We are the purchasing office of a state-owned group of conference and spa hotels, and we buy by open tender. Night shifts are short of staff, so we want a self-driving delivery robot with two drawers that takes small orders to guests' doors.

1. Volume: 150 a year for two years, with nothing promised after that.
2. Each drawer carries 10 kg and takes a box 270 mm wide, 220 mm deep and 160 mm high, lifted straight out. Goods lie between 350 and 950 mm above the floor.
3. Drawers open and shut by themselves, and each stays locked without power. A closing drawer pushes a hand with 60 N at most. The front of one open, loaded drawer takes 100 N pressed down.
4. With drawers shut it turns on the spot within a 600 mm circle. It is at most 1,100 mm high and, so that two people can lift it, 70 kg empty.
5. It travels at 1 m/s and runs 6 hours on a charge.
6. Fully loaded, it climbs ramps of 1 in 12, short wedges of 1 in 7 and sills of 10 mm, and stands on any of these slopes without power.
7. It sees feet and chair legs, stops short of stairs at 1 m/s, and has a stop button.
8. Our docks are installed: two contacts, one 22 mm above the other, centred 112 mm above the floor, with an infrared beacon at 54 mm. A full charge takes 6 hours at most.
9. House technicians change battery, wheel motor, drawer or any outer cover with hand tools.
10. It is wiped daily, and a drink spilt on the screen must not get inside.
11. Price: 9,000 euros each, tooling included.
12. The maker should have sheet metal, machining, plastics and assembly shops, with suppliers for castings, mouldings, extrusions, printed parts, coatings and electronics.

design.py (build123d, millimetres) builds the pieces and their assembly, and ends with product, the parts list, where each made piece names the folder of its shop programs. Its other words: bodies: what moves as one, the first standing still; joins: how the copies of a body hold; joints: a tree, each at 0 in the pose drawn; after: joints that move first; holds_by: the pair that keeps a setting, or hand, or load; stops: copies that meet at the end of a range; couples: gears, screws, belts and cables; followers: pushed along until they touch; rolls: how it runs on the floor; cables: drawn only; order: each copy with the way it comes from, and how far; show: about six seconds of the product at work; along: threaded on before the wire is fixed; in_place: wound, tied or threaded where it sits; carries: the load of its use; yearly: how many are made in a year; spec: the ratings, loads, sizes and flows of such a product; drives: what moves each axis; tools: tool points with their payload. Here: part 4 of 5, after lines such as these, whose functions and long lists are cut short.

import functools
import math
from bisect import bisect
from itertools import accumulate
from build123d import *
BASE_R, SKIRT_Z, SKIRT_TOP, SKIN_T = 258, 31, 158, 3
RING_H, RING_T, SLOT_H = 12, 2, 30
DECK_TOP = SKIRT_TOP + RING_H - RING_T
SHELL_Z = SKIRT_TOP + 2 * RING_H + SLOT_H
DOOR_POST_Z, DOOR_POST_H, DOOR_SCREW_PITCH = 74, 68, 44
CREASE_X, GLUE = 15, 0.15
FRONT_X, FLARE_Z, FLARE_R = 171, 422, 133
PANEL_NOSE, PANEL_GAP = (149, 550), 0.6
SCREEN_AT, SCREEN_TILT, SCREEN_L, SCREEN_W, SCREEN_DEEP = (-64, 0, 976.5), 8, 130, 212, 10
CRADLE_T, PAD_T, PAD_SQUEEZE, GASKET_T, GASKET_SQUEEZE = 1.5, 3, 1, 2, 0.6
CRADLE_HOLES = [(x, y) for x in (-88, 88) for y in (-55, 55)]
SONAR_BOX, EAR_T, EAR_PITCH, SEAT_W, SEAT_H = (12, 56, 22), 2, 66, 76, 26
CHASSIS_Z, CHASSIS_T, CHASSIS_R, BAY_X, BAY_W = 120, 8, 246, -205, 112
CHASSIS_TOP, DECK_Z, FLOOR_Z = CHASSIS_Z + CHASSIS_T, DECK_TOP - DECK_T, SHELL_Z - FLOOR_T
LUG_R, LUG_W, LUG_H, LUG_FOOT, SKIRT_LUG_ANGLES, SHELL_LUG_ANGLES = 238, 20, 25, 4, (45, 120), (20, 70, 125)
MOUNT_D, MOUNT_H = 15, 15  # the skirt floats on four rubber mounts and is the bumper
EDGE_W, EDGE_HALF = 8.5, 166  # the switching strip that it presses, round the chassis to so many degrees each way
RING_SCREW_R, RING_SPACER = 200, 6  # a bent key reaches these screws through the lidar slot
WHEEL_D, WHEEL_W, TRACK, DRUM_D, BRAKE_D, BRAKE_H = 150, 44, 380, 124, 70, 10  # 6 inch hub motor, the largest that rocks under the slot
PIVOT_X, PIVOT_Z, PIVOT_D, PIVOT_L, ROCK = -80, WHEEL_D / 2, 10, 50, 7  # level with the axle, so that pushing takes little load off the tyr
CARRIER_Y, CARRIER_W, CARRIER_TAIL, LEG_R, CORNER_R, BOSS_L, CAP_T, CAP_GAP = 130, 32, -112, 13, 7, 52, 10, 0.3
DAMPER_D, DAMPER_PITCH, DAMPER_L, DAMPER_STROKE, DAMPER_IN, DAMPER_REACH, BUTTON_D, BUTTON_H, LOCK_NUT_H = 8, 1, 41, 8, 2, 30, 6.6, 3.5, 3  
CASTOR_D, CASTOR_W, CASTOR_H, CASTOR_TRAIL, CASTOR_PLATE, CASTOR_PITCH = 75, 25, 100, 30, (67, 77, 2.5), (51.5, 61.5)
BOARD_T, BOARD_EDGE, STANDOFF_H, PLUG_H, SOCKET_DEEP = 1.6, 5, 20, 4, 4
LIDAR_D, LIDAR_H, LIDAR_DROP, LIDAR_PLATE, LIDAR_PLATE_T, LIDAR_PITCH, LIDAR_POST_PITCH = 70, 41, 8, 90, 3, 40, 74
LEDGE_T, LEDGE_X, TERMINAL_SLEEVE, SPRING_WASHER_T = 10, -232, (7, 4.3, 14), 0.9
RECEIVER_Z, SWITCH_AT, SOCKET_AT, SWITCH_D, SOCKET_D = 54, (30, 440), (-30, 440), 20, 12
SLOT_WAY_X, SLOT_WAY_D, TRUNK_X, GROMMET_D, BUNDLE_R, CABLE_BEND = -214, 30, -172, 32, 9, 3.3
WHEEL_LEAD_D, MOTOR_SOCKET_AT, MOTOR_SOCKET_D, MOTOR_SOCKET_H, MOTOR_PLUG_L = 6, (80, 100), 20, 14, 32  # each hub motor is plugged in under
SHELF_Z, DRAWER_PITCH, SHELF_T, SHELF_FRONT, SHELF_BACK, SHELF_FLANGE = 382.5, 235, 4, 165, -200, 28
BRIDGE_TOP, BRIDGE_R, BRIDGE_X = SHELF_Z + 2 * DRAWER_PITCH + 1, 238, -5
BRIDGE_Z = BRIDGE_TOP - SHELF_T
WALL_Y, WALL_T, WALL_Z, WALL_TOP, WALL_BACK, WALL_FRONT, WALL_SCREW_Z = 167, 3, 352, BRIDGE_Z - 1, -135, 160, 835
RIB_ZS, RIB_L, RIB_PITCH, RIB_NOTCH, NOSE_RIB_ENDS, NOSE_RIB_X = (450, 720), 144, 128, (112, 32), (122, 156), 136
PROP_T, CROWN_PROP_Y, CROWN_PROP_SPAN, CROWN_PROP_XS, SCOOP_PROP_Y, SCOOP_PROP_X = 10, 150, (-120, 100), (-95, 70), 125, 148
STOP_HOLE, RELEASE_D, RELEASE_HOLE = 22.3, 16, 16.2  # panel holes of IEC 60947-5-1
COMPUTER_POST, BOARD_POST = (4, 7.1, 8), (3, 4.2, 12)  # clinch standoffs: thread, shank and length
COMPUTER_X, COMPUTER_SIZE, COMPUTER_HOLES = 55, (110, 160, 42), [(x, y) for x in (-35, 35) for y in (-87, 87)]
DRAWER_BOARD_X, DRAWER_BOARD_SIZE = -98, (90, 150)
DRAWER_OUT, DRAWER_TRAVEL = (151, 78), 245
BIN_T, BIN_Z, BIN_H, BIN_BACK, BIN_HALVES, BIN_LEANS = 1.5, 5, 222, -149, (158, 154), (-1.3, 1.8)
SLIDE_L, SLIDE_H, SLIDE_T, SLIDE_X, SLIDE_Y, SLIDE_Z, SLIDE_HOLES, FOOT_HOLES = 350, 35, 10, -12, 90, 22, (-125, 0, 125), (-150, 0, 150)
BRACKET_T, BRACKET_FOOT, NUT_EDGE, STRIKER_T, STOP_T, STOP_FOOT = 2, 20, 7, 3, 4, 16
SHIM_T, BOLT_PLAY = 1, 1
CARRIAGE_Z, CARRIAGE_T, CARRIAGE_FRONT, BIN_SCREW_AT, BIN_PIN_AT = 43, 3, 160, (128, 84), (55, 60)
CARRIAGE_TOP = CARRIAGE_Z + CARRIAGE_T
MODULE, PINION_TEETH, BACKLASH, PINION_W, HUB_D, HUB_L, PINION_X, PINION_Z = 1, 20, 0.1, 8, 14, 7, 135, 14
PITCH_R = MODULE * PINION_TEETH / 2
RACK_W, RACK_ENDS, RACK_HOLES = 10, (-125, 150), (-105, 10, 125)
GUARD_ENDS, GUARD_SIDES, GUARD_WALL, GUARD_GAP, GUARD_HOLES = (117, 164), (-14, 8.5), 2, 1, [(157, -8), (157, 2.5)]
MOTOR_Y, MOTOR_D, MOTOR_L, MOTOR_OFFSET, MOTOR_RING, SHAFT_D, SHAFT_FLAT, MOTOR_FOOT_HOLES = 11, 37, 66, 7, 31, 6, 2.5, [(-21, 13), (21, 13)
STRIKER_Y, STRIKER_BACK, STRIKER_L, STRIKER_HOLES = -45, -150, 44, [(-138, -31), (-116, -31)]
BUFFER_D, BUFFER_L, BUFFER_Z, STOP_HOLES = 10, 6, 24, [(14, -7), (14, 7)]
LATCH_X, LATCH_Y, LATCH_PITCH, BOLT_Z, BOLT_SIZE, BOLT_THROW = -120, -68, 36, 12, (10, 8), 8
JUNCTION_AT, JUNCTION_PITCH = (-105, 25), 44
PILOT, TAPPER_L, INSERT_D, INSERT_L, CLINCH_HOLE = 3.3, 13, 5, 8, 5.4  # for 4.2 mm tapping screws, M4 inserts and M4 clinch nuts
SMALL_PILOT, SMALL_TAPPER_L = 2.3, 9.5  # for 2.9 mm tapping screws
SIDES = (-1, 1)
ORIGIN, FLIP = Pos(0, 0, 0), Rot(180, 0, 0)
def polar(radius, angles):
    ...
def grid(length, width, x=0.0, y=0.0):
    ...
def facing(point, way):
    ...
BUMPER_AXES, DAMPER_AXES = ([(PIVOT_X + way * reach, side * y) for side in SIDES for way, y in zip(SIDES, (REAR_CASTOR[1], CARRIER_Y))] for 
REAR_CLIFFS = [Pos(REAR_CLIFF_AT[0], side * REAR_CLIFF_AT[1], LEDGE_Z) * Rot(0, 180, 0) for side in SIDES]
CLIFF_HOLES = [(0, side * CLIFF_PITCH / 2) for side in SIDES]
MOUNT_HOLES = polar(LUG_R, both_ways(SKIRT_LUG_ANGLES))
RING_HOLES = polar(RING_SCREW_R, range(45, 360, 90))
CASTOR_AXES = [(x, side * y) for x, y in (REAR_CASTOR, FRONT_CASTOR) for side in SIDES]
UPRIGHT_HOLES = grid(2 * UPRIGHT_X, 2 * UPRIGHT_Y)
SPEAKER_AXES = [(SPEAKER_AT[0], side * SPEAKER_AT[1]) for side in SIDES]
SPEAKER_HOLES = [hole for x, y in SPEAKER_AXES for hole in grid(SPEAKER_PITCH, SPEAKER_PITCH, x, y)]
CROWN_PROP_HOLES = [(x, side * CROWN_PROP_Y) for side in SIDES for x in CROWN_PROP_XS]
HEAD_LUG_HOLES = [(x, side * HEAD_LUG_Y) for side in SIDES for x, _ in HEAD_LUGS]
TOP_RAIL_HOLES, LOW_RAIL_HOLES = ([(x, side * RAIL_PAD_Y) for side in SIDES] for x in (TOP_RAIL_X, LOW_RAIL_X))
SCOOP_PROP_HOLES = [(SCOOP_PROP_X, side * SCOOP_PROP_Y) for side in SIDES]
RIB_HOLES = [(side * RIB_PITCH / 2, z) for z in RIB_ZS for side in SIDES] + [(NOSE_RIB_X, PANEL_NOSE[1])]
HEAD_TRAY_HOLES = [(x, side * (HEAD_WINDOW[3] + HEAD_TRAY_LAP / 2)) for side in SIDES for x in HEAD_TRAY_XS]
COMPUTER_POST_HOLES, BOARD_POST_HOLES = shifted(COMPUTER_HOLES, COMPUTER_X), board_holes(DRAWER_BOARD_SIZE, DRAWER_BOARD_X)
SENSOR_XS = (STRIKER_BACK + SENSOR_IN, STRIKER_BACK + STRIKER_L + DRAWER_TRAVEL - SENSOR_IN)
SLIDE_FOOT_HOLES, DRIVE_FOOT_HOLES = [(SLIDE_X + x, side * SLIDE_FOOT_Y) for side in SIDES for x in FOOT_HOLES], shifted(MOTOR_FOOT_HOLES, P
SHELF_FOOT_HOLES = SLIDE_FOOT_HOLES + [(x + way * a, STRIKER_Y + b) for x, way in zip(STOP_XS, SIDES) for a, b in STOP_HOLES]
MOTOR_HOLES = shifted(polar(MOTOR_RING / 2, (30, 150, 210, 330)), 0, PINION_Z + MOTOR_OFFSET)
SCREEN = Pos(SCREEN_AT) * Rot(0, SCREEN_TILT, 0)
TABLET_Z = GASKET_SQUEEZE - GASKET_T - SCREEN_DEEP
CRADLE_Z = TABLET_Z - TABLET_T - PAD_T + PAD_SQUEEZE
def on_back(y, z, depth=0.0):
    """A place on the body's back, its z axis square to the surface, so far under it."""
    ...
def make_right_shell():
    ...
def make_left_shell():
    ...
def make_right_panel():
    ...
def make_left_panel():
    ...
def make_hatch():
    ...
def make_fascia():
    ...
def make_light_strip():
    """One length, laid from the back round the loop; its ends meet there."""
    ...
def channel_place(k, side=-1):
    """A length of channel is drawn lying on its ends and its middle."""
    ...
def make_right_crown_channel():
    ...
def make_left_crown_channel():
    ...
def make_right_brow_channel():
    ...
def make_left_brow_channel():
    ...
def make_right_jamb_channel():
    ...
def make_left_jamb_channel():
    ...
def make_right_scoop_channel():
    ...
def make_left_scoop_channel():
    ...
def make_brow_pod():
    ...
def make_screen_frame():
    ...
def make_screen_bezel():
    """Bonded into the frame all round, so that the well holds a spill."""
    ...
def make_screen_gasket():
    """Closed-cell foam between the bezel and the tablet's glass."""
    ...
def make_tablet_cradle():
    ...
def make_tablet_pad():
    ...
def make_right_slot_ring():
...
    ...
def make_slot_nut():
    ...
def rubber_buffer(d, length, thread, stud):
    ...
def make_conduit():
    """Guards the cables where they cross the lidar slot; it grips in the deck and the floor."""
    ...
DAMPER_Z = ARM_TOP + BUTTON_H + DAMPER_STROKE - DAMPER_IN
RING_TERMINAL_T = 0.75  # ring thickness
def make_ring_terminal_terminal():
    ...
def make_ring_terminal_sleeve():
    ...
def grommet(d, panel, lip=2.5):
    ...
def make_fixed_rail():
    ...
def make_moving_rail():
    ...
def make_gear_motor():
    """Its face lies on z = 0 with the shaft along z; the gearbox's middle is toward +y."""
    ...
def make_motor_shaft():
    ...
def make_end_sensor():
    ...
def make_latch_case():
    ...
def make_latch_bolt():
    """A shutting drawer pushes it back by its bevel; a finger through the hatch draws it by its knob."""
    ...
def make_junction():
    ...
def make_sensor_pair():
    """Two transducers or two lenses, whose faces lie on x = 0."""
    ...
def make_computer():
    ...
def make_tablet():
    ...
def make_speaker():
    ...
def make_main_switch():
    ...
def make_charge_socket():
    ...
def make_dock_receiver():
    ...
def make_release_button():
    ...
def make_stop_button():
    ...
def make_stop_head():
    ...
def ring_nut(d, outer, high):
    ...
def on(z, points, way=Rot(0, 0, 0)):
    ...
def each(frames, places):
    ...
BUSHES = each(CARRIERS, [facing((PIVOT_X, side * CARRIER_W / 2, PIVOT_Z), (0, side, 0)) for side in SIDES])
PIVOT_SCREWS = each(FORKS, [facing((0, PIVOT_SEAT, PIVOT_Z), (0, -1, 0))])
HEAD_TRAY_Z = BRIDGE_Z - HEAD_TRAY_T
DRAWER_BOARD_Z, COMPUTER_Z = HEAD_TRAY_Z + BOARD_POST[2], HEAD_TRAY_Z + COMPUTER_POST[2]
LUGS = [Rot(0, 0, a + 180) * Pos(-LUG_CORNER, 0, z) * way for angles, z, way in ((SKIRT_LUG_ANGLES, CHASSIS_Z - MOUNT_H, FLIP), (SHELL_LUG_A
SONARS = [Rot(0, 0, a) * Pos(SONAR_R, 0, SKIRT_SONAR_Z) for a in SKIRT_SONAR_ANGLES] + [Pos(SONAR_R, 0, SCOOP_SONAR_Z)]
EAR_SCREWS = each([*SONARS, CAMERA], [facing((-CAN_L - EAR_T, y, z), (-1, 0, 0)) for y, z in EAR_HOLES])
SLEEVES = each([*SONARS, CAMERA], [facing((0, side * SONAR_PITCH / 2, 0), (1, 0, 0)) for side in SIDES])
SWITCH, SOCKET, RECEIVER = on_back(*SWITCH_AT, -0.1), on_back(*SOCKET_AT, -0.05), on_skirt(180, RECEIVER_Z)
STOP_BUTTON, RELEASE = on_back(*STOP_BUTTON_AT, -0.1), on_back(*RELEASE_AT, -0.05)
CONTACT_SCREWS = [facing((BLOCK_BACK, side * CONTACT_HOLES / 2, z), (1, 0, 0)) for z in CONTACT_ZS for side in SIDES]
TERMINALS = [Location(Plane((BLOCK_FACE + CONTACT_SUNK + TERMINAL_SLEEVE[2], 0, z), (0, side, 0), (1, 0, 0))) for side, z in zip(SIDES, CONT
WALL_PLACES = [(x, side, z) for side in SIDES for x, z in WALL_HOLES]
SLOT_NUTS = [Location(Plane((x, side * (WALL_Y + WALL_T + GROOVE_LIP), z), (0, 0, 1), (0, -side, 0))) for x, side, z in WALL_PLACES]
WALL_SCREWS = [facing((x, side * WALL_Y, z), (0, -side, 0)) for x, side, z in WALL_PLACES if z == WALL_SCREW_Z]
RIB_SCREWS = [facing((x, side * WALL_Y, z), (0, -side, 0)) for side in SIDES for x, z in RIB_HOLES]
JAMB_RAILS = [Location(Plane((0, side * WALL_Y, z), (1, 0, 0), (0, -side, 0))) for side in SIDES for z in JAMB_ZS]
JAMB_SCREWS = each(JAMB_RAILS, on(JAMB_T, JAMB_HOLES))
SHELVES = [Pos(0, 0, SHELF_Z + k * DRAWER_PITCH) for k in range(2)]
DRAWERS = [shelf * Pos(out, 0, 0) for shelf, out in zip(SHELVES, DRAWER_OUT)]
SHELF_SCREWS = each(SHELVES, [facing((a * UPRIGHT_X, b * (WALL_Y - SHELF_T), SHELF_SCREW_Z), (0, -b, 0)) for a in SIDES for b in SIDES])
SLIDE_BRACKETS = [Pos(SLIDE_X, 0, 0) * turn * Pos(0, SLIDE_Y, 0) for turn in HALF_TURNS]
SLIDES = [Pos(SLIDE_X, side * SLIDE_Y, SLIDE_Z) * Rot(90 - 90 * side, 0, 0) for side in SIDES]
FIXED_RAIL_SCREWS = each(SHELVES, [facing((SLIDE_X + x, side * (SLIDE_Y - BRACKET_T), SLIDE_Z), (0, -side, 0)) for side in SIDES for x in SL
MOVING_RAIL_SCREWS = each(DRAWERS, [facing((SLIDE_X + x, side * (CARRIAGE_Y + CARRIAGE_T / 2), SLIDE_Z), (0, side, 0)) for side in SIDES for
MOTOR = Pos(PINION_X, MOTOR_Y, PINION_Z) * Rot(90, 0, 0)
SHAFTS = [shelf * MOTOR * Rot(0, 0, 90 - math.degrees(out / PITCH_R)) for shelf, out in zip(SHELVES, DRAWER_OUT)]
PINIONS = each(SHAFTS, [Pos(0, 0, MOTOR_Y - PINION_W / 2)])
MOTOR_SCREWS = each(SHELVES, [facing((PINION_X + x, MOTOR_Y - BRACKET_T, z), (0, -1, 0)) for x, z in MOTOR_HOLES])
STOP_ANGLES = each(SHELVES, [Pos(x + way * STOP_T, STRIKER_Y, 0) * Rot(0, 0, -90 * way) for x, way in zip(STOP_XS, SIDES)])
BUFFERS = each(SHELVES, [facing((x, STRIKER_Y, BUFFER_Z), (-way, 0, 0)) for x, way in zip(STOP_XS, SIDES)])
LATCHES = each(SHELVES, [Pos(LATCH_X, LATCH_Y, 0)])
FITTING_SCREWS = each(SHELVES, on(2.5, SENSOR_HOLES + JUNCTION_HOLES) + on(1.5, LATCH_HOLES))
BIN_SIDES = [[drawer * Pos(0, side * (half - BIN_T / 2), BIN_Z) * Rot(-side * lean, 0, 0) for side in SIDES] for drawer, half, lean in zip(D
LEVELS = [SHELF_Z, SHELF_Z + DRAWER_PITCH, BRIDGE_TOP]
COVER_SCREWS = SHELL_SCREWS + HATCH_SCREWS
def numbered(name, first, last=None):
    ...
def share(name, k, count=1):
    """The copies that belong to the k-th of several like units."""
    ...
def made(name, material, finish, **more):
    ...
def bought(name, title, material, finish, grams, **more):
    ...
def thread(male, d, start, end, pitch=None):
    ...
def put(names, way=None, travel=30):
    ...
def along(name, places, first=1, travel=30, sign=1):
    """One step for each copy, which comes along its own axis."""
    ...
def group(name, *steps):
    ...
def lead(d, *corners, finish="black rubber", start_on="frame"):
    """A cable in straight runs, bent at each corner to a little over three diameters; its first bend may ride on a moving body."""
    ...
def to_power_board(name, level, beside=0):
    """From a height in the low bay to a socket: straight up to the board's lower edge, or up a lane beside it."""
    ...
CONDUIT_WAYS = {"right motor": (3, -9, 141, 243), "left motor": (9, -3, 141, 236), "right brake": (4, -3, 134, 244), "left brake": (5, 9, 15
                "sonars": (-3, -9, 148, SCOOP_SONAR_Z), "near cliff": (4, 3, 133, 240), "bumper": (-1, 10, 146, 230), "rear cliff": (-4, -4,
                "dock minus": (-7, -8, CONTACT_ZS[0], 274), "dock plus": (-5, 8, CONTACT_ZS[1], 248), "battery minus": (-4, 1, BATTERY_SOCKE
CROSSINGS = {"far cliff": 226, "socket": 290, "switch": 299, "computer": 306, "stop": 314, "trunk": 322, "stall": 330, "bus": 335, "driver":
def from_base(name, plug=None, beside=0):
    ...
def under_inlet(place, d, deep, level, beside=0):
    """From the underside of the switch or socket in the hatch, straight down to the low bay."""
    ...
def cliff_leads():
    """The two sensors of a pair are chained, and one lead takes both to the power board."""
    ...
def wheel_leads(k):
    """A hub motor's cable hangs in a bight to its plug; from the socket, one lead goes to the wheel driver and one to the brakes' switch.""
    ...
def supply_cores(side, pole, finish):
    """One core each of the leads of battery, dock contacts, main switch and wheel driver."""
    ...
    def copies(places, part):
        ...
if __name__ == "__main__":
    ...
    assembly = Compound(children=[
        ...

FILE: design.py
        Pos(0, 0, DECK_TOP) * make_right_slot_ring(),  # Right slot ring-1
        Pos(0, 0, DECK_TOP) * make_left_slot_ring(),  # Left slot ring-1
        Pos(0, 0, FLOOR_Z - RING_SPACER) * FLIP * make_right_upper_ring(),  # Right upper ring-1
        Pos(0, 0, FLOOR_Z - RING_SPACER) * FLIP * make_left_upper_ring(),  # Left upper ring-1
        *copies(on(DECK_TOP + RING_T, RING_HOLES), screw("button", 3, 6)),  # Lower ring screw
        *copies(on(FLOOR_Z - RING_SPACER, RING_HOLES), tube(6, 3.2, RING_SPACER)),  # Ring spacer
        *copies(on(FLOOR_Z - RING_SPACER - RING_T, RING_HOLES, FLIP), screw("button", 3, 12)),  # Upper ring screw
        ORIGIN * make_skirt(),  # Skirt-1
        Pos(0, 0, SKIRT_Z) * make_skirt_rim(),  # Skirt rim-1
        *copies(on(CHASSIS_Z, MOUNT_HOLES, FLIP), make_skirt_mount()),  # Skirt mount
        ORIGIN * make_skirt_door(),  # Skirt door-1
        Pos(0, 0, SKIRT_Z) * make_door_rim(),  # Door rim-1
        *copies(each([Pos(0, 0, DOOR_POST_Z)], [FLIP, ORIGIN]), make_door_post()),  # Door post
        *copies([on_skirt(angle, z, BASE_R - SKIN_T - GLUE - 0.1) for angle, z in DOOR_SCREWS], make_insert()),  # Door insert
        *copies([on_skirt(angle, z) for angle, z in DOOR_SCREWS], screw("button", 4, 10)),  # Door screw
        *copies(LUGS, make_cover_lug()),  # Cover lug
        *copies(each(LUGS, [Pos(LUG_CORNER - LUG_R, 0, LUG_FOOT)]), screw("button", 4, 8)),  # Lug screw
        *copies(SLEEVES, make_sensor_sleeve()),  # Sensor sleeve
        *copies(SONARS, make_sensor_pair()),  # Ultrasonic sensor
        CAMERA * make_sensor_pair(),  # Depth camera-1
        *copies(SONARS, make_sonar_seat()),  # Sonar seat
        CAMERA * make_camera_seat(),  # Camera seat-1
        *copies(EAR_SCREWS + each(REAR_CLIFFS, on(EAR_T, CLIFF_HOLES)), screw("tapping", 2.9, SMALL_TAPPER_L)),  # Sensor screw
        ORIGIN * make_contact_block(),  # Contact block-1
        *copies([Pos(BLOCK_FACE + CONTACT_SUNK, 0, z) for z in CONTACT_ZS], make_charging_contact()),  # Charging contact
        *copies(CONTACT_SCREWS, screw("button", 3, 16)),  # Contact screw
        *copies(each(TERMINALS, [FLIP]), tube(*TERMINAL_SLEEVE)),  # Terminal sleeve
        *copies(TERMINALS, make_ring_terminal_terminal()),  # Ring terminal
        *copies(TERMINALS, make_ring_terminal_sleeve()),  # Ring terminal sleeve
        *copies(each(TERMINALS, [Pos(0, 0, RING_TERMINAL_T)]), tube(7.6, 4.1, SPRING_WASHER_T)),  # Terminal washer
        *copies(each(TERMINALS, [Pos(0, 0, RING_TERMINAL_T + SPRING_WASHER_T)]), screw("button", 4, 20)),  # Terminal screw
        SWITCH * make_main_switch(),  # Main switch-1
        SWITCH * Pos(0, 0, -SKIN_T - 0.47) * ring_nut(SWITCH_D, 26, 4),  # Main switch nut-1
        SOCKET * make_charge_socket(),  # Charge socket-1
        RECEIVER * make_dock_receiver(),  # Dock receiver-1
        *copies([SOCKET * Pos(0, 0, -SKIN_T - 0.2), RECEIVER * Pos(0, 0, -SKIN_T - 0.12)], ring_nut(SOCKET_D, 16, 3)),  # Socket nut
        Pos(0, 0, FLOOR_Z) * make_body_floor(),  # Body floor-1
        *copies(on(SHELL_Z, UPRIGHT_HOLES), make_upright()),  # Upright
        *copies(on(FLOOR_Z, UPRIGHT_HOLES, FLIP) + on(BRIDGE_TOP, UPRIGHT_HOLES), screw("button", 5, 16)),  # Upright screw
        *copies(SLOT_NUTS, make_slot_nut()),  # Slot nut
        *copies([Pos(0, side * (WALL_Y + WALL_T / 2), 0) for side in SIDES], make_side_wall()),  # Side wall
        *copies(WALL_SCREWS, screw("button", 5, 8)),  # Wall screw
        *copies(SHELVES, make_shelf()),  # Shelf
        *copies(SHELF_SCREWS, screw("button", 5, 12)),  # Shelf screw
        Pos(SLOT_WAY_X, 0, DECK_Z - 2) * make_conduit(),  # Conduit-1
        *copies([Pos(TRUNK_X, 0, z) for z in LEVELS], grommet(GROMMET_D, SHELF_T)),  # Grommet
        *copies([Pos(SHELF_FRONT, 0, z) for z in LEVELS[1:]], make_drawer_seal()),  # Drawer seal
        *copies(each(SHELVES, SLIDE_BRACKETS), make_slide_bracket()),  # Slide bracket
        *copies(each(SHELVES, SLIDES), make_fixed_rail()),  # Fixed rail
        *copies(each(DRAWERS, SLIDES), make_moving_rail()),  # Moving rail
        *copies(FIXED_RAIL_SCREWS, screw("button", 4, 5)),  # Fixed rail screw
        *copies(MOVING_RAIL_SCREWS, screw("button", 4, 6)),  # Moving rail screw
        *copies(each(SHELVES, on(-SHELF_T, SHELF_FOOT_HOLES, FLIP)), screw("button", 4, 8)),  # Foot screw
        *copies(each(SHELVES, on(-SHELF_T, DRIVE_FOOT_HOLES, FLIP)), screw("button", 4, 10)),  # Drive screw
        *copies(each(SHELVES, on(BRACKET_T, SLIDE_FOOT_HOLES) + on(SHIM_T + BRACKET_T, DRIVE_FOOT_HOLES)), make_clinch_nut()),  # Foot nut
        *copies(DRAWERS, make_carriage()),  # Carriage
        *copies(each(DRAWERS, on(CARRIAGE_Z, BIN_SCREW_HOLES, FLIP) + each(BIN_PINS, [Pos(0, 0, -CARRIAGE_T) * FLIP])), make_clinch_nut()),  # Clinch nut
        *copies(each(DRAWERS, BIN_PINS), screw("cap", 4, 6)),  # Bin pin
        *copies(DRAWERS, make_rack()),  # Rack
        *copies(each(DRAWERS, on(CARRIAGE_TOP, [(x, 0) for x in RACK_HOLES])), screw("sunk", 3, 12)),  # Rack screw
        *copies(DRAWERS, make_striker()),  # Striker
        *copies(each(DRAWERS, on(CARRIAGE_TOP, STRIKER_HOLES)), screw("sunk", 3, 6)),  # Striker screw
        *copies(each(SHELVES, [Pos(PINION_X, MOTOR_Y, 0)]), make_motor_shim()),  # Motor shim
        *copies(each(SHELVES, [Pos(PINION_X, MOTOR_Y, SHIM_T)]), make_motor_bracket()),  # Motor bracket
        *copies(each(SHELVES, [MOTOR]), make_gear_motor()),  # Drawer motor
        *copies(SHAFTS, make_motor_shaft()),  # Drawer motor shaft
        *copies(MOTOR_SCREWS, screw("button", 3, 5)),  # Motor screw
        *copies(PINIONS, make_pinion()),  # Pinion
        *copies(each(PINIONS, [facing((SHAFT_FLAT + 4, 0, SET_SCREW_Z), (1, 0, 0))]), screw("set", 3, 4)),  # Set screw
        *copies(SHELVES, make_pinion_guard()),  # Pinion guard
        *copies(each(SHELVES, on(-SHELF_T, GUARD_HOLES, FLIP)), screw("tapping", 4.2, TAPPER_L)),  # Guard screw
        *copies(STOP_ANGLES, make_stop_angle()),  # Stop angle
        *copies(BUFFERS, rubber_buffer(BUFFER_D, BUFFER_L, 4, 6)),  # Drawer buffer
        *copies(each(SHELVES, [Pos(x, STRIKER_Y, 0) for x in SENSOR_XS]), make_end_sensor()),  # End sensor
        *copies(LATCHES, make_latch_case()),  # Latch case
        *copies(LATCHES, make_latch_bolt()),  # Latch bolt
        *copies(each(SHELVES, [Pos(*JUNCTION_AT, 0)]), make_junction()),  # Junction block
        *copies(FITTING_SCREWS, screw("button", 3, 6)),  # Fitting screw
        DRAWERS[0] * make_lower_bin_floor(),  # Lower bin floor-1
        *copies(BIN_SIDES[0], make_lower_bin_side()),  # Lower bin side
        DRAWERS[0] * make_lower_front(),  # Lower front-1
        DRAWERS[1] * make_upper_bin_floor(),  # Upper bin floor-1
        *copies(BIN_SIDES[1], make_upper_bin_side()),  # Upper bin side
        DRAWERS[1] * make_upper_front(),  # Upper front-1
        *copies(each(DRAWERS, on(CARRIAGE_TOP + BIN_T, BIN_SCREW_HOLES)), screw("button", 4, 8)),  # Bin screw
        Pos(0, 0, BRIDGE_Z) * make_top_bridge(),  # Top bridge-1
        Pos(0, 0, HEAD_TRAY_Z) * make_head_tray(),  # Head tray-1
        *copies(on(HEAD_TRAY_Z, HEAD_TRAY_HOLES, FLIP), screw("sunk", 3, 8)),  # Head tray screw
        *copies(on(HEAD_TRAY_Z, COMPUTER_POST_HOLES), clinch_standoff(*COMPUTER_POST)),  # Computer standoff
        *copies(on(HEAD_TRAY_Z, BOARD_POST_HOLES), clinch_standoff(*BOARD_POST)),  # Board standoff
        Pos(COMPUTER_X, 0, COMPUTER_Z) * make_computer(),  # Computer-1
        Pos(DRAWER_BOARD_X, 0, DRAWER_BOARD_Z) * make_drawer_board(),  # Drawer board-1
        *copies(on(BRIDGE_TOP, SPEAKER_AXES), make_speaker()),  # Speaker
        *copies(on(BRIDGE_TOP + 2, SPEAKER_HOLES), screw("button", 3, 6)),  # Speaker screw
        ORIGIN * make_low_rail(),  # Low rail-1
        ORIGIN * make_top_rail(),  # Top rail-1
        *copies(on(SHELF_Z, LOW_RAIL_HOLES) + on(BRIDGE_Z, TOP_RAIL_HOLES, FLIP), screw("tapping", 4.2, TAPPER_L)),  # Hatch rail screw
        *copies([on_back(y, z, SKIN_T + GLUE + 0.1) for y, z in COVER_SCREWS], make_insert()),  # Insert
        ORIGIN * make_fascia(),  # Fascia-1
        *copies([Pos(0, side * CROWN_PROP_Y, 0) for side in SIDES], make_crown_prop()),  # Crown prop
        *copies([Pos(0, side * SCOOP_PROP_Y, 0) for side in SIDES], make_scoop_prop()),  # Scoop prop
        *copies(on(BRIDGE_Z, CROWN_PROP_HOLES, FLIP) + on(SHELF_Z, SCOOP_PROP_HOLES), screw("tapping", 4.2, TAPPER_L)),  # Prop screw
        ORIGIN * make_brow_pod(),  # Brow pod-1
        ORIGIN * make_screen_frame(),  # Screen frame-1
        ORIGIN * make_screen_bezel(),  # Screen bezel-1
        SCREEN * Pos(0, 0, -SCREEN_DEEP - GASKET_T) * make_screen_gasket(),  # Screen gasket-1

        SCREEN * Pos(0, 0, TABLET_Z) * make_tablet(),  # Tablet-1
        SCREEN * Pos(0, 0, CRADLE_Z) * make_tablet_pad(),  # Tablet pad-1
        SCREEN * Pos(0, 0, CRADLE_Z - CRADLE_T) * make_tablet_cradle(),  # Tablet cradle-1
        *copies(each([SCREEN], on(CRADLE_Z - CRADLE_T, CRADLE_HOLES, FLIP)), screw("tapping", 4.2, TAPPER_L)),  # Cradle screw
        ORIGIN * make_right_shell(),  # Right shell-1
        ORIGIN * make_left_shell(),  # Left shell-1
        channel_place(0, -1) * make_right_crown_channel(),  # Right crown channel-1
        channel_place(1, -1) * make_right_brow_channel(),  # Right brow channel-1
        channel_place(2, -1) * make_right_jamb_channel(),  # Right jamb channel-1
        channel_place(3, -1) * make_right_scoop_channel(),  # Right scoop channel-1
        channel_place(0, 1) * make_left_crown_channel(),  # Left crown channel-1
        channel_place(1, 1) * make_left_brow_channel(),  # Left brow channel-1
        channel_place(2, 1) * make_left_jamb_channel(),  # Left jamb channel-1
        channel_place(3, 1) * make_left_scoop_channel(),  # Left scoop channel-1
        *copies([head_lug_place(0, side) for side in SIDES], make_front_lug()),  # Front lug
        *copies([head_lug_place(1, side) for side in SIDES], make_back_lug()),  # Back lug
        *copies(on(BRIDGE_Z, HEAD_LUG_HOLES, FLIP), screw("tapping", 4.2, TAPPER_L)),  # Head lug screw
        *copies([on_back(y, z) for y, z in COVER_SCREWS], screw("button", 4, 10)),  # Cover screw
        ORIGIN * make_light_strip(),  # Light strip-1
        ORIGIN * make_right_panel(),  # Right panel-1
        ORIGIN * make_left_panel(),  # Left panel-1
        *copies(each([Pos(0, 0, RIB_ZS[0])], [ORIGIN, FLIP]), make_lower_rib()),  # Lower rib
        *copies(each([Pos(0, 0, RIB_ZS[1])], [ORIGIN, FLIP]), make_upper_rib()),  # Upper rib
        *copies(each([Pos(0, 0, PANEL_NOSE[1])], [ORIGIN, FLIP]), make_nose_rib()),  # Nose rib
        *copies(JAMB_RAILS, make_jamb_rail()),  # Jamb rail
        *copies(JAMB_SCREWS, screw("sunk", 4, 8)),  # Jamb screw
        *copies(RIB_SCREWS, screw("tapping", 4.2, TAPPER_L)),  # Rib screw
        ORIGIN * make_hatch(),  # Hatch-1
        STOP_BUTTON * make_stop_button(),  # Stop button-1
        STOP_BUTTON * make_stop_head(),  # Stop button head-1
        STOP_BUTTON * Pos(0, 0, -SKIN_T - 0.55) * ring_nut(22, 29, 6),  # Stop button nut-1
        RELEASE * make_release_button(),  # Release button-1
        RELEASE * Pos(0, 0, -SKIN_T - 0.3) * ring_nut(RELEASE_D, 20, 3),  # Release button nut-1
    ])

ABOVE, BELOW, AHEAD, BEHIND = (0, 0, 1), (0, 0, -1), (1, 0, 0), (-1, 0, 0)
HANDS, TIERS = ("Right", "Left"), ("Lower", "Upper")
WHITE, BLACK, DARK = "#f2f3f7 paint", "#060607 plastic", "#232427 paint"
CHANNELS = [[f"{hand} {part} channel" for part in ("crown", "brow", "jamb", "scoop")] for hand in HANDS]
HUB_MOTOR = "brushless hub servo motor 6 inch, 24 V 150 W, with spring-applied brake 6 N m (10 W), Hall sensors, 1024-line encoder and solid tyre"
CASTOR = "swivel castor, top plate 77 x 67, 75 x 25 polyurethane, 75 kg"
BALL_SLIDE = "partial-extension ball slide 35 x 350, opens 245, 20 kg, tapped M4"
GEAR_MOTOR = "spur gear motor 37 mm, 24 V 10 W, 100 rpm, 0.35 N m, with encoder"
LATCH = "solenoid bolt 24 V 5 W, continuous duty, 8 mm throw, spring to lock, bevelled bolt with release knob"
DAMPER = "miniature hydraulic shock absorber M8 x 1, stroke 8, 3 N m a stroke, with button and return spring"
RING_TERMINAL = "crimp ring terminal M4, red, 0.5-1.5 mm2"
EDGE_TRIM = "EPDM edge trim for 3 mm sheet, by the metre"
E_STOP = "emergency stop button 22 mm, 40 mm head, twist release, 2 NC, 10 A"
# Machine screws and the set screws carry a locking patch, which their names leave out
SCREWS = {"ISO7380 M3x5": ["Motor screw", "Board screw"], "ISO7380 M3x6": ["Lower ring screw", "Fitting screw", "Speaker screw", "Cliff bracket screw"], "ISO7380 M3x8": ["Lidar screw", "Cliff sensor screw"],
          "ISO7380 M3x12": ["Upper ring screw"], "ISO7380 M3x14": ["Lidar plate screw"], "ISO7380 M3x16": ["Contact screw"], "ISO7380 M4x5": ["Fixed rail screw"], "ISO7380 M4x20": ["Terminal screw"],
          "ISO7380 M4x6": ["Unit screw", "Moving rail screw"], "ISO7380 M4x8": ["Tray screw", "Lug screw", "Foot screw", "Bin screw"], "ISO7380 M4x10": ["Cover screw", "Door screw", "Strap screw", "Drive screw"],
          "ISO7380 M5x8": ["Wall screw"], "ISO7380 M5x12": ["Post screw", "Shelf screw", "Cheek screw"], "ISO7380 M5x16": ["Upright screw"], "ISO7380 M6x20": ["Pillar screw", "Fork screw", "Arm screw"],
          "ISO7380 M8x10": ["Rear castor screw"], "ISO7380 M8x30": ["Front castor screw"], "ISO4762 M4x6": ["Bin pin"], "ISO4762 M6x25": ["Axle screw"],
          "ISO10642 M3x6": ["Striker screw"], "ISO10642 M3x8": ["Head tray screw"], "ISO10642 M3x12": ["Rack screw"], "ISO10642 M4x8": ["Jamb screw"], "ISO10642 M4x12": ["Deck screw"],
          "ISO4026 M3x4": ["Set screw"], "ISO2338 4x12": ["Fork dowel"], "ISO7089 M5": ["Post washer"], "INSERT M4x8": ["Insert", "Door insert"], "CLINCH M4": ["Clinch nut", "Foot nut"],
          "STANDOFF M3x12": ["Board standoff"], "STANDOFF M4x8": ["Computer standoff"], "TAPPING 4.2x13": ["Hatch rail screw", "Prop screw", "Cradle screw", "Head lug screw", "Rib screw", "Guard screw"],
          "TAPPING 2.9x9.5": ["Sensor screw"]}
MADE = [("ABS", WHITE, ["Right shell", "Left shell", "Fascia", "Skirt", "Skirt door"]), ("ABS", BLACK, ["Right panel", "Left panel", "Hatch", "Jamb rail"]), ("ABS", "#1c1d1f plastic", ["Right slot ring", "Left slot ring", "Right upper ring", "Left upper ring"]),
        ("ABS", "white plastic", ["Cover lug", "Front lug", "Back lug", "Lower rib", "Upper rib", "Nose rib", "Crown prop", "Scoop prop"]),
        ("PA12", WHITE, ["Brow pod", "Screen frame"]), ("PA12", "black paint", ["Screen bezel", "Contact block"]), ("PA12", "white plastic", [*CHANNELS[0], *CHANNELS[1]]),
        ("PA12", "black plastic", ["Top rail", "Low rail", "Door post", "Sonar seat", "Camera seat", "Pinion guard"]),
        ("mild steel S235", "zinc steel", ["Chassis plate", "Body floor", "Rocker arm", "Axle cap", "Stop angle"]),
        ("steel DC01", "zinc steel", ["Battery tray", "Battery strap", "Slide bracket", "Motor bracket", "Motor shim", "Striker", "Cliff bracket"]),
        ("aluminium 5052-H32", "aluminium", ["Deck", "Top bridge", "Lidar plate", "Tablet cradle", "Castor pad"]), ("aluminium 5052-H32", "black paint", ["Side wall", "Shelf", "Carriage", "Head tray"]),
        ("aluminium 5052-H32", DARK, [f"{tier} {part}" for tier in TIERS for part in ("bin floor", "bin side", "front")]),
        ("aluminium 6061-T6", "aluminium", ["Wheel carrier", "Pivot fork", "Deck spacer", "Cheek post"]), ("aluminium 6063-T6", "aluminium", ["Upright"]),
        ("free-cutting steel 11SMnPb30", "blackened steel", ["Slot post", "Pinion"]), ("acetal (POM)", "white plastic", ["Rack"]), ("acetal (POM)", "black plastic", ["Castor cheek"]),
        ("brass C360", "nickel", ["Charging contact"]), ("rubber EPDM", "black rubber", ["Sensor sleeve"]), ("foam", "black foam", ["Battery pad", "Tablet pad", "Screen gasket", "Drawer seal"]),
        ("FR4", "green plastic", ["Power board", "Drawer board"])]
ROCKER_PARTS = (("Wheel carrier", 1), ("Pivot bush", 2), ("Rocker arm", 1), ("Arm screw", 3), ("Bump stop", 2), ("Hub motor stator", 1), ("Axle cap", 1), ("Axle screw", 4), ("Castor plate", 1),
                ("Rear castor screw", 4))


def rail_threads(web, way):
    return [thread(False, 4, (x, web, 0), (x, web + way * 3.2, 0)) for x in SLIDE_HOLES]


def castor(k):
    return [f"Castor {part}-{k + 1}" for part in ("plate", "fork", "wheel")]


def cheeks(k):
    """They go on after the castor's screws."""
    return [put(share("Cheek post", k), (1, 0, -1), 20),
            *[step for j, side in enumerate(SIDES) for step in (put(share("Castor cheek", 2 * k + j), (0, side, 0), 10), put(share("Cheek screw", 2 * k + j), (0, side, 0), 15))]]


def running_gear(k):
    """The rocker is built on the bench and hung in its fork; the front castor stands on a pad."""
    hand, first = HANDS[k], 2 * k + 1
    return [group(f"{hand} fork", put(share("Pivot fork", k)), put(share("Fork dowel", k, 2), ABOVE)), put(f"@{hand} fork", BELOW), put(share("Fork screw", k, 4), ABOVE),
            *[put(share("Damper", j) + share("Damper rod", j), BELOW, 50) for j in (2 * k, 2 * k + 1)], put(share("Damper nut", k, 2), ABOVE, 40),
            put(share("Castor pad", k), BELOW), put(castor(k + 2), BELOW), put(share("Front castor screw", k, 4), BELOW, 130), *cheeks(k + 2),
            group(f"{hand} rocker", put(share("Wheel carrier", k)), *along("Pivot bush", BUSHES[2 * k:2 * k + 2], first), put(share("Rocker arm", k), ABOVE), put(share("Arm screw", k, 3), ABOVE),
                  put(share("Bump stop", k, 2), ABOVE), put(castor(k), BELOW, 80), put(share("Rear castor screw", k, 4), BELOW, 110), *cheeks(k),
                  put(share("Hub motor stator", k) + share("Hub motor rotor", k) + share("Tyre", k), BELOW, 160), put(share("Axle cap", k), BELOW, 90), put(share("Axle screw", k, 4), BELOW, 100)),
            put(f"@{hand} rocker", BELOW, 160), *along("Pivot screw", PIVOT_SCREWS[k:k + 1], k + 1, 70), put(share("Motor plug", k), BELOW)]


def shelf_module(k):
    """Built on the bench: two slides under the carriage, the drive, both stops, sensors and latch."""
    tier, feet, nuts = TIERS[k], share("Foot screw", k, len(SHELF_FOOT_HOLES)), share("Foot nut", k, len(SLIDE_FOOT_HOLES + DRIVE_FOOT_HOLES))
    slides = [group(f"{tier} slide {j + 1}", put(share("Slide bracket", 2 * k + j)), put(nuts[3 * j:3 * j + 3], ABOVE, 40), put(share("Fixed rail", 2 * k + j) + share("Moving rail", 2 * k + j), (0, side, 0)),
                    put(share("Fixed rail screw", 2 * k + j, 3), (0, -side, 0))) for j, side in enumerate(SIDES)]
    runner = group(f"{tier} runner", put(share("Carriage", k)), put(share("Clinch nut", 2 * k, 2), BELOW, 40), put(share("Clinch nut", 2 * k + 1, 2), BEHIND), put(share("Bin pin", k, 2), AHEAD),
                   put(share("Rack", k), BELOW, 40), put(share("Rack screw", k, 3), ABOVE, 45), put(share("Striker", k), BELOW, 50), put(share("Striker screw", k, 2), ABOVE, 40),
                   *[step for j, side in enumerate(SIDES) for step in (put(f"@{tier} slide {j + 1}", BELOW, 50), put(share("Moving rail screw", 2 * k + j, 3), (0, side, 0)))])
    drive = group(f"{tier} drive", put(share("Motor bracket", k)), put(nuts[6:], ABOVE, 40), put(share("Drawer motor", k) + share("Drawer motor shaft", k), (0, 1, 0), 50),
                  put(share("Motor screw", k, 4), (0, -1, 0)), put(share("Pinion", k), (0, -1, 0)), put(share("Set screw", k), tuple(Plane(PINIONS[k]).x_dir)))
    stops = [group(f"{tier} stop {j + 1}", put(share("Stop angle", 2 * k + j)), put(share("Drawer buffer", 2 * k + j), (-way, 0, 0))) for j, way in enumerate(SIDES)]
    extras = [put("Drawer seal-1", AHEAD)] if k else []
    return [*slides, runner, drive, *stops,
            group(f"{tier} module", put(share("Shelf", k)), put(share("Grommet", k), ABOVE), *extras, put(share("End sensor", k, 2) + share("Junction block", k), ABOVE),
                  put(share("Latch case", k) + share("Latch bolt", k), ABOVE), put(share("Fitting screw", k, 8), ABOVE, 40), put(share("Motor shim", k), ABOVE),
                  put(f"@{tier} drive", ABOVE, 50), put(share("Drive screw", k, 2), BELOW, 40), put(share("Pinion guard", k), ABOVE, 50), put(share("Guard screw", k, 2), BELOW, 40),
                  put(f"@{tier} stop 1", ABOVE, 50), put(f"@{tier} stop 2", ABOVE, 50), put(feet[6:], BELOW, 40), put(f"@{tier} runner", ABOVE, 60), put(feet[:6], BELOW, 70))]


def upright_unit(k):
    """An upright with its three slot nuts, each slid to its height."""
    x, y = UPRIGHT_HOLES[k]
    nuts = [put(f"Slot nut-{j + 1}", ABOVE, round(BRIDGE_Z + 20 - z)) for j, (at, side, z) in enumerate(WALL_PLACES) if at == x and side * y > 0]
    return group(f"upright {k + 1}", put(share("Upright", k)), *nuts)


def shell_steps(k):
    """A shell half gets its flange, lugs and nose rib on the bench, and is screwed to floor, bridge and wall by them."""
    hand, side = HANDS[k], SIDES[k]
    fittings = [*[f"{name}-1" for name in CHANNELS[k]], *numbered("Cover lug", 3 * k + 5, 3 * k + 7), *[f"{part}-{k + 1}" for part in ("Front lug", "Back lug", "Nose rib")], *([] if k else ["Sonar seat-4"])]
    return [group(f"{hand} shell", put(f"{hand} shell-1"), put(fittings, (0, -side, 0), 320)), put(f"@{hand} shell", (0, side, 0), 320),
            {"put": numbered("Lug screw", 3 * k + 5, 3 * k + 7), "path": [[0, 0, 170], [0, side * 200, 0]]}, put(share("Head lug screw", k, 2), BELOW),
            put(share("Rib screw", k, len(RIB_HOLES))[-1], (0, -side, 0))]


def panel_steps(k):
    """Four screws from inside the bays hold a side panel; the power board or the wheel driver lies behind it."""
    hand, side = HANDS[k], SIDES[k]
    return [group(f"{hand} panel", put(f"{hand} panel-1"), put(share("Lower rib", k) + share("Upper rib", k), (0, -side, 0), 180)), put(f"@{hand} panel", (0, side, 0), 190),
            put(share("Rib screw", k, len(RIB_HOLES))[:-1], (0, -side, 0))]


def sonar_steps(k):
    inward = tuple(-Plane(SONARS[k]).x_dir)
    return [put(share("Sonar seat", k), inward), *along("Sensor sleeve", SLEEVES[2 * k:2 * k + 2], 2 * k + 1), put(share("Ultrasonic sensor", k), inward), put(share("Sensor screw", k, 2), inward)]


def inserts(name, low):
    return group(name.lower(), put(f"{name}-1"), *[put(f"Insert-{k + 1}", tuple(Plane(on_back(y, z)).z_dir)) for k, (y, z) in enumerate(COVER_SCREWS) if (z < SHELF_Z) == low])


product = {
    "name": "Hotel delivery robot with two drawers",
    "yearly": 150,
    "pieces": {
        **{key: piece for material, finish, names in MADE for name in names for key, piece in made(name, material, finish).items()},
        **{name: {"bought": size} for size, names in SCREWS.items() for name in names},
        **bought("Hub motor stator", HUB_MOTOR, "steel", "steel", 2000), **bought("Hub motor rotor", HUB_MOTOR, "aluminium", "black paint", 1150),
        **bought("Tyre", HUB_MOTOR, "polyurethane", "black plastic", 350),
        **bought("Castor plate", CASTOR, "steel", "zinc steel", 153), **bought("Castor fork", CASTOR, "steel", "zinc steel", 194),
        **bought("Castor wheel", CASTOR, "polyurethane", "dark grey plastic", 87),
        **bought("Pivot bush", "flanged composite bush 10 x 12 x 12, flange 18", "steel", "bronze", 4),
        **bought("Pivot screw", "shoulder screw 10 x 50, M8, ISO 7379, 12.9", "steel", "blackened steel", 45, threads=[thread(True, 8, (0, 0, -2.8), (0, 0, -13))]),
        **bought("Bump stop", "rubber bump stop 20 x 5, stud M6 x 6", "rubber", "black rubber", 7, threads=[thread(True, 6, (0, 0, 0), (0, 0, -6))]),
        **bought("Skirt mount", "rubber buffer mount 15 x 15 M4, stud 10 mm and tapped hole", "rubber", "black rubber", 8,
                 threads=[thread(True, 4, (0, 0, 0), (0, 0, -10)), thread(False, 4, (0, 0, MOUNT_H), (0, 0, MOUNT_H - 5))]),
        **bought("Drawer buffer", "rubber bump stop 10 x 6, stud M4 x 6", "rubber", "black rubber", 2, threads=[thread(True, 4, (0, 0, 0), (0, 0, -6))]),
        **bought("Battery", "lithium-ion battery pack 25.9 V 20 Ah with protection board, 30 A fuse and thermistor, XT90 socket and handle", "PVC", "blue plastic", 4000),
        **bought("Wheel driver", "two-channel hub servo driver 24 V, 2 x 15 A, CAN, with stall alarm output", "aluminium", "black paint", 450),
        **bought("Standoff", "brass board pillar M3 x 20 with 6 mm stud", "brass", "brass", 4.3, threads=[thread(True, 3, (0, 0, 0), (0, 0, -6)), thread(False, 3, (0, 0, STANDOFF_H), (0, 0, STANDOFF_H - 7))]),
        **bought("Lidar", "360 degree lidar scanner, 25 m, 5 V 2.5 W", "PC", "black plastic", 190, threads=[thread(False, 3, (x, y, 0), (x, y, 6)) for x, y in grid(LIDAR_PITCH, LIDAR_PITCH)]),
        **bought("Lidar spacer", "aluminium round spacer M3 x 8, plain, outside 6", "aluminium", "aluminium", 0.4),
        **bought("Ring spacer", "aluminium round spacer M3 x 6, plain, outside 6", "aluminium", "aluminium", 0.3),
        **bought("Skirt rim", EDGE_TRIM, "rubber", "black rubber", 44), **bought("Door rim", EDGE_TRIM, "rubber", "black rubber", 6),
        **bought("Ultrasonic sensor", "ultrasonic range sensor, sender and receiver 16 mm, 5 V 0.1 W, RS485", "ABS", "#1c1d1f plastic", 25),
        **bought("Depth camera", "stereo depth camera, two 16 mm lenses with 100 degrees of view, USB 5 V 2 W", "ABS", "#1c1d1f plastic", 35),
        **bought("Cliff sensor", "time-of-flight distance switch to 1.2 m, 3 degree beam, 5 ms, opening output, in and out sockets, 5 V 0.2 W", "ABS", "black plastic", 6),
        **bought("Bumper switch", "miniature safety edge 8 x 8.5, self-adhesive, chain of opening contacts, 24 V 30 mA, made to length", "rubber", "black rubber", 90),
        **bought("Dock receiver", "infrared beacon receiver, M12, 5 V 5 mA", "PC", "black plastic", 4, threads=[thread(True, SOCKET_D, (0, 0, 0), (0, 0, -10), 1)]),
        **bought("Main switch", "round rocker switch 20 mm, 24 V 20 A", "PA6", "black plastic", 8, threads=[thread(True, SWITCH_D, (0, 0, 0), (0, 0, -12), 1)]),
        **bought("Main switch nut", "panel nut M20 x 1", "PA6", "black plastic", 1, threads=[thread(False, SWITCH_D, (0, 0, 0), (0, 0, -4), 1)]),
        **bought("Charge socket", "DC panel socket 5.5 x 2.5, M12, 30 V 10 A", "brass", "nickel", 9, threads=[thread(True, SOCKET_D, (0, 0, 0), (0, 0, -10), 1)]),
        **bought("Socket nut", "panel nut M12 x 1", "brass", "nickel", 2, threads=[thread(False, SOCKET_D, (0, 0, 0), (0, 0, -3), 1)]),
        **bought("Slot nut", "T-slot nut for profile, slot 6, M5, with sprung ball, steel", "steel", "zinc steel", 2, threads=[thread(False, 5, (0, 0, 1.2), (0, 0, -3.2))]),
        **bought("Grommet", "rubber grommet for a 32 mm hole, 32 x 27, 4 mm panel", "rubber", "black rubber", 3),
        **bought("Motor socket", "hybrid servo panel socket M20 x 1, 4 x 20 A and 12 x 3 A, keyed, with leads", "brass", "nickel", 40,
                 threads=[thread(True, MOTOR_SOCKET_D, (0, 0, 0), (0, 0, MOTOR_SOCKET_H), 1), thread(True, MOTOR_SOCKET_D, (0, 0, -3), (0, 0, -10), 1)]),
        **bought("Motor socket nut", "panel nut M20 x 1", "brass", "nickel", 6, threads=[thread(False, MOTOR_SOCKET_D, (0, 0, 0), (0, 0, -4), 1)]),
        **bought("Motor plug", "hybrid servo cable plug M20 x 1, 4 x 20 A and 12 x 3 A, keyed", "brass", "nickel", 45, threads=[thread(False, MOTOR_SOCKET_D, (0, 0, 0), (0, 0, -6), 1)]),
        **bought("Damper", DAMPER, "steel", "blackened steel", 11, threads=[thread(True, DAMPER_D, (0, 0, 0), (0, 0, DAMPER_L), DAMPER_PITCH)]), **bought("Damper rod", DAMPER, "steel", "steel", 2),
        **bought("Damper nut", "lock nut M8 x 1, 11 across flats, 3 high", "steel", "blackened steel", 1.3, threads=[thread(False, DAMPER_D, (0, 0, 0), (0, 0, -LOCK_NUT_H), DAMPER_PITCH)]),
        **bought("Terminal sleeve", "brass round spacer M4 x 14, plain, outside 7, nickel plated", "brass", "nickel", 2.9),
        **bought("Ring terminal", RING_TERMINAL, "copper, tinned", "tin", 0.56), **bought("Ring terminal sleeve", RING_TERMINAL, "pvc", "red plastic", 0.08),
        **bought("Terminal washer", "spring lock washer M4, DIN 127 B, 4.1 x 7.6 x 0.9", "spring steel", "zinc steel", 0.2),
        **bought("Conduit", "EPDM hose 30 x 26, by the metre", "rubber", "black rubber", 12),
        **bought("Fixed rail", BALL_SLIDE, "steel", "zinc steel", 150, threads=rail_threads(0, 1)), **bought("Moving rail", BALL_SLIDE, "steel", "zinc steel", 113, threads=rail_threads(SLIDE_T, -1)),
        **bought("Drawer motor", GEAR_MOTOR, "steel", "zinc steel", 185, threads=[thread(False, 3, (x, z - PINION_Z, 0), (x, z - PINION_Z, -4)) for x, z in MOTOR_HOLES]),
        **bought("Drawer motor shaft", GEAR_MOTOR, "steel", "steel", 7),
        **bought("End sensor", "slotted optical sensor, 8 mm gap, 5 V 20 mA", "PC", "black plastic", 3),
        **bought("Latch case", LATCH, "steel", "zinc steel", 70), **bought("Latch bolt", LATCH, "steel", "steel", 18),
        **bought("Junction block", "four-way plug junction block, 24 V 4 A", "PA6", "grey plastic", 20),
        **bought("Computer", "fanless industrial computer 24 V 25 W with CAN, RS485, audio amplifier, wireless network and mobile data", "aluminium", "dark grey paint", 900),
        **bought("Speaker", "loudspeaker 52 mm, 4 ohm 5 W", "steel", "black paint", 70), **bought("Tablet", "9.6 inch tablet with microphone, USB-C 5 V 8 W", "glass", "#2c2e30 plastic", 490),
        **bought("Light strip", "round flexible LED neon strip 7 mm in a TPE jacket, constant current to 30 V, 24 V 5 W/m, by the metre", "TPE", "#8ffcff plastic", 120),
        **bought("Stop button", E_STOP, "PA6", "yellow plastic", 45, threads=[thread(True, 22, (0, 0, 0), (0, 0, -14), 1.5)]), **bought("Stop button head", E_STOP, "PC", "red plastic", 12),
        **bought("Stop button nut", "panel nut M22 x 1.5", "PA6", "black plastic", 2, threads=[thread(False, 22, (0, 0, 0), (0, 0, -6), 1.5)]),
        **bought("Release button", "vandal-proof push button 16 mm, momentary, 1 NO, 36 V 3 A", "stainless steel 304", "steel", 16, threads=[thread(True, RELEASE_D, (0, 0, 0), (0, 0, -15), 1)]),
        **bought("Release button nut", "panel nut M16 x 1", "brass", "nickel", 2, threads=[thread(False, RELEASE_D, (0, 0, 0), (0, 0, -3), 1)]),
    },
    "bodies": {
        "frame": ["Chassis plate-1"],
        **{f"{hand.lower()} rocker": [name for part, count in ROCKER_PARTS for name in share(part, k, count)] for k, hand in enumerate(HANDS)},
        **{f"{hand.lower()} wheel": share("Hub motor rotor", k) + share("Tyre", k) for k, hand in enumerate(HANDS)},
        **{f"castor fork {k + 1}": [name for part, count in (("Castor fork", 1), ("Castor cheek", 2), ("Cheek post", 1), ("Cheek screw", 2)) for name in share(part, k, count)] for k in range(4)},
        **{f"castor wheel {k + 1}": share("Castor wheel", k) for k in range(4)},
        **{f"damper rod {k + 1}": share("Damper rod", k) for k in range(4)},
        **{f"{tier.lower()} drawer": [f"{tier} bin floor-1", *numbered(f"{tier} bin side", 1, 2), f"{tier} front-1",
                                      *[name for part, count in (("Carriage", 1), ("Moving rail", 2), ("Moving rail screw", 6), ("Clinch nut", 4), ("Bin pin", 2), ("Bin screw", 2), ("Rack", 1),
                                                                 ("Rack screw", 3), ("Striker", 1), ("Striker screw", 2)) for name in share(part, k, count)]] for k, tier in enumerate(TIERS)},
        **{f"{tier.lower()} pinion": share("Drawer motor shaft", k) + share("Pinion", k) + share("Set screw", k) for k, tier in enumerate(TIERS)},
        **{f"{tier.lower()} bolt": share("Latch bolt", k) for k, tier in enumerate(TIERS)},
    },
    "joins": [
        *[[f"{part}-{k + 1}", f"{seat}-{k // 2 + 1}", "press"] for part, seat in (("Pivot bush", "Wheel carrier"), ("Fork dowel", "Pivot fork")) for k in range(4)],
        *[[f"{part} standoff-{k}", "Head tray-1", "press"] for part in ("Computer", "Board") for k in range(1, 5)],
        *[[f"Clinch nut-{k + 1}", f"Carriage-{k // 4 + 1}", "press"] for k in range(8)],
        *[[nut, bracket, "press"] for k in range(2) for nut, bracket in zip(share("Foot nut", k, 8), sorted(3 * share("Slide bracket", k, 2)) + 2 * share("Motor bracket", k))],
        *[[f"Insert-{k + 1}", "Low rail-1" if z < SHELF_Z else "Top rail-1", "press"] for k, (_, z) in enumerate(COVER_SCREWS)],  # knurled and melted in
        *[[f"Door insert-{k + 1}", f"Door post-{k // 2 + 1}", "press"] for k in range(4)],
        *[[f"Sensor sleeve-{k + 1}", other, "press"] for k, cover in enumerate(["Skirt-1"] * 6 + ["Right shell-1", "Left shell-1"] + ["Brow pod-1"] * 2)
          for other in (cover, [*numbered("Ultrasonic sensor", 1, 4), "Depth camera-1"][k // 2])],
        *[[f"Cover lug-{k + 1}", cover, "glue"] for k, cover in enumerate(["Skirt-1"] * 4 + ["Right shell-1"] * 3 + ["Left shell-1"] * 3)],
        *[[f"{part}-{k}", f"{hand} {cover}-1", "glue"] for k, hand in enumerate(HANDS, 1)
          for part, cover in (("Front lug", "shell"), ("Back lug", "shell"), ("Nose rib", "shell"), ("Lower rib", "panel"), ("Upper rib", "panel"))],
        *[[name, "Fascia-1", "glue"] for name in ("Crown prop-1", "Crown prop-2", "Scoop prop-1", "Scoop prop-2", "Brow pod-1", "Screen frame-1", *numbered("Jamb rail", 1, 4))],
        *[[f"{name}-1", other, "glue"] for hand, names in zip(HANDS, CHANNELS) for name in names for other in (f"{hand} shell-1", "Light strip-1")],  # the strip by a tape that peels off
        *[[f"Sonar seat-{k}", cover, "glue"] for k, cover in enumerate(["Skirt-1"] * 3 + ["Right shell-1"], 1)], ["Camera seat-1", "Fascia-1", "glue"],
        ["Screen bezel-1", "Screen frame-1", "glue"], ["Screen gasket-1", "Screen bezel-1", "glue"], ["Bumper switch-1", "Chassis plate-1", "glue"],
        ["Conduit-1", "Deck-1", "press"], ["Conduit-1", "Body floor-1", "press"], *[[name, "Skirt-1", "glue"] for name in ("Skirt rim-1", "Door post-1", "Door post-2")],
        ["Door rim-1", "Skirt door-1", "glue"], ["Contact block-1", "Skirt door-1", "glue"], ["Tablet pad-1", "Tablet cradle-1", "glue"],
        *[[f"Battery pad-{k}", f"{seat}-1", "glue"] for k, seat in enumerate(["Battery tray", "Battery strap", *2 * ["Battery tray"], *2 * ["Chassis plate"]], 1)],
        ["Drawer seal-1", "Shelf-2", "glue"], ["Drawer seal-2", "Top bridge-1", "glue"],
        *[[f"{tier} {a}", f"{tier} {b}", "weld"] for tier in TIERS
          for a, b in (("bin floor-1", "front-1"), *[(f"bin side-{j}", other) for j in (1, 2) for other in ("bin floor-1", "front-1")])],
    ],
    "joints": [
        *[{"name": f"{hand.lower()} rocker", "type": "hinge", "on": "frame", "moves": f"{hand.lower()} rocker", "at": [PIVOT_X, side * CARRIER_Y, PIVOT_Z], "axis": [0, 1, 0], "range": [-ROCK, ROCK],
           "holds_by": "load"} for hand, side in zip(HANDS, SIDES)],  # the floor sets it, under the tyre and the rear castor
        *[{"name": f"{hand.lower()} wheel", "type": "hinge", "on": f"{hand.lower()} rocker", "moves": f"{hand.lower()} wheel", "at": [0, side * TRACK / 2, WHEEL_D / 2], "axis": [0, 1, 0]}
          for hand, side in zip(HANDS, SIDES)],
        *[{"name": f"castor swivel {k + 1}", "type": "hinge", "on": body, "moves": f"castor fork {k + 1}", "at": [x, y, CASTOR_H], "axis": [0, 0, 1]}
          for k, ((x, y), body) in enumerate(zip(CASTOR_AXES, ("right rocker", "left rocker", "frame", "frame")))],
        *[{"name": f"castor wheel {k + 1}", "type": "hinge", "on": f"castor fork {k + 1}", "moves": f"castor wheel {k + 1}", "at": [x - CASTOR_TRAIL, y, CASTOR_D / 2], "axis": [0, 1, 0]}
          for k, (x, y) in enumerate(CASTOR_AXES)],
        *[{"name": f"damper {k}", "type": "slide", "on": "frame", "moves": f"damper rod {k}", "at": [x, y, DAMPER_Z], "axis": [0, 0, 1], "range": [-DAMPER_IN, DAMPER_STROKE - DAMPER_IN]}
          for k, (x, y) in enumerate(DAMPER_AXES, 1)],
        # The controller lets the two drawers out by 350 at most between them, and drives only with both bolted; the ranges are each drawer's own
        *[{"name": f"{tier.lower()} drawer", "type": "slide", "on": "frame", "moves": f"{tier.lower()} drawer", "at": [SLIDE_X + out, 0, z + SLIDE_Z], "axis": [1, 0, 0], "range": [-out, DRAWER_TRAVEL - out]}
          for tier, z, out in zip(TIERS, LEVELS, DRAWER_OUT)],
        *[{"name": f"{tier.lower()} pinion", "type": "hinge", "on": "frame", "moves": f"{tier.lower()} pinion", "at": [PINION_X, MOTOR_Y, z + PINION_Z], "axis": [0, 1, 0]} for tier, z in zip(TIERS, LEVELS)],
        *[{"name": f"{tier.lower()} latch", "type": "slide", "on": "frame", "moves": f"{tier.lower()} bolt", "at": [LATCH_X, LATCH_Y, z + BOLT_Z], "axis": [0, 1, 0], "range": [0, BOLT_THROW],
           "after": {f"{tier.lower()} drawer": -out}} for tier, z, out in zip(TIERS, LEVELS, DRAWER_OUT)],
    ],
    "stops": [
        *[{"joint": f"{hand.lower()} rocker", "at": at, "between": [name, "Chassis plate-1"]} for k, hand in enumerate(HANDS) for at, name in zip((ROCK, -ROCK), share("Bump stop", k, 2))],
        *[{"joint": f"{tier.lower()} drawer", "at": j * DRAWER_TRAVEL - DRAWER_OUT[k], "between": [f"Striker-{k + 1}", f"Drawer buffer-{2 * k + j + 1}"]} for k, tier in enumerate(TIERS) for j in range(2)],
    ],
    "followers": [{"joint": f"damper {k + 1}", "between": [f"Damper rod-{k + 1}", f"Rocker arm-{k // 2 + 1}"], "toward": -1} for k in range(4)],
    "couples": [{"follows": f"{tier.lower()} pinion", "drive": f"{tier.lower()} drawer", "ratio": math.degrees(1 / PITCH_R), "between": [f"Pinion-{k + 1}", f"Rack-{k + 1}"]} for k, tier in enumerate(TIERS)],
    "rolls": {"along": [1, 0, 0], "wheels": [*[[f"{hand.lower()} wheel", f"Tyre-{k + 1}"] for k, hand in enumerate(HANDS)], *[[f"castor wheel {k}", f"Castor wheel-{k}"] for k in range(1, 5)]]},
    "drives": [
        *[{"joint": f"{hand.lower()} wheel", "by": [f"Hub motor stator-{k + 1}", f"Hub motor rotor-{k + 1}"], "rated": 4.5, "peak": 12, "speed": 918, "brake": True} for k, hand in enumerate(HANDS)],
        *[{"joint": f"{tier.lower()} drawer", "by": [f"Drawer motor-{k + 1}", f"Drawer motor shaft-{k + 1}"], "rated": 35, "peak": 50, "speed": 105, "brake": False} for k, tier in enumerate(TIERS)],
        *[{"joint": f"{tier.lower()} latch", "by": [f"Latch case-{k + 1}", f"Latch bolt-{k + 1}"], "rated": 5, "peak": 8, "speed": 160, "brake": False} for k, tier in enumerate(TIERS)],
    ],

    "tools": [{"on": f"{tier} bin floor-1", "at": [(BIN_BACK + FRONT_X) / 2 + out, 0, z + CARRIAGE_TOP + BIN_T], "payload_kg": 10} for tier, z, out in zip(TIERS, LEVELS, DRAWER_OUT)],
    "carries": [{"on": [f"{tier} bin floor-1"], "newtons": 100} for tier in TIERS],
    # Rails
    #   Battery 25.9 V, 20 A peak: pack (own protection board, 30 A fuse and thermistor) -> power board: 20 A fuse, main switch on the hatch, all on cores of 2.5 mm2. The frame is tied to minus at one plated hole of that board.
    #   Charge, 29.7 V 6 A: dock contacts and wall socket, each through diodes, then a 10 A fuse, to the battery's side of the main switch.
    #     Each inlet is bled to minus by 1.1 k, so that it is dead to the touch.
    #     It fills the pack in 3.5 hours switched off and 4.5 switched on. The power board senses both inlets and keeps the drives off while the wall lead is in.
    #   Motor rail 25.9 V, 15.2 A peak: through relays K1 and K2 in series, each coil through its own opening contact of the stop button. K1 closes first and fills the rail through 22 ohm.
    #     The board's controller watches both contacts, and arms them again only on a reset from the screen. The rail feeds the wheel driver and, by the trunk, both drawer bridges.
    #   Brake rail 0.9 A peak: through the stop button's second contact and a switch that the power board's controller chops, to 24 V for 0.3 s and then to 12 V for holding. It is off while the robot stands.
    #     The release button on the hatch feeds it from the battery or the charger, for pushing the robot by hand.
    #   Logic rail 25.9 V, 3 A: by the trunk to the drawer board, and from there to computer, latches and light. It stays on in a stop. These branches have fuses that reset themselves.
    #   5 V, 1 A: a converter on each board, for its controller and sensors. Tablet, lidar and depth camera take 5 V from the computer's USB ports.
    # Loads
    #   Hub motors, with Hall sensors and encoders: wheel driver, set to draw 14 A for both and to speed up at 0.8 m/s2, one 6 mm cable each, with a plug under the chassis; it hangs on the computer's CAN bus.
    #   Brakes: a 3 mm lead each from the power board to that plug. Without current they hold 160 N at the tyres: the loaded robot stops in 0.4 m from 1.2 m/s, and stands on a ramp of 1 in 6.
    #   Three pairs of cliff sensors, the bumper's strip, the wheel driver's stall alarm and the dock receiver: an input of the power board each; all but the last open the relays and close the brakes.
    #     The far pair sees a drop 0.6 m ahead of the castors. With it muted, close to a wall, the robot keeps to 0.3 m/s, and in reverse to 0.2 m/s, which the near and the rear pair can stop.
    #     The skirt is flush with the body and feels only what is lower than its top. Lidar, camera and sonars slow the robot before anything taller, and a stall stops it there.
    #   Drawer motors: a bridge each on the drawer board, limited to 0.57 A, which is 50 N on a hand. Latches, 0.2 A: a low-side switch each.
    #     They, the encoders and the end sensors run through the shelf's junction block and harness.
    #   Ultrasonic sensors: an RS485 chain from the drawer board, which biases it, through the power board, ended in the last sensor. Light strip, 0.55 A: a low-side switch. Speakers: the computer's amplifier.
    # Ties hold the trunk together, and the leads of door, hatch and head tray have slack for taking them off; neither is drawn
    "cables": [
        *supply_cores(1, "plus", "red rubber"), *supply_cores(-1, "minus", "black rubber"), *wheel_leads(0), *wheel_leads(1), *cliff_leads(),
        lead(6, *under_inlet(SOCKET, SOCKET_D, 16, CROSSINGS["socket"]), (TRUNK_X + 40, SOCKET_AT[0], CROSSINGS["socket"]), *to_power_board("socket", CROSSINGS["socket"])),
        lead(4, tuple((RECEIVER * Pos(0, 0, -20)).position), *from_base("receiver"), finish="grey rubber"),
        lead(3, *[(*polar(CHASSIS_R + EDGE_W / 2, [EDGE_HALF - 2])[0], z) for z in (CHASSIS_TOP, CONDUIT_WAYS["bumper"][2])], *from_base("bumper")),
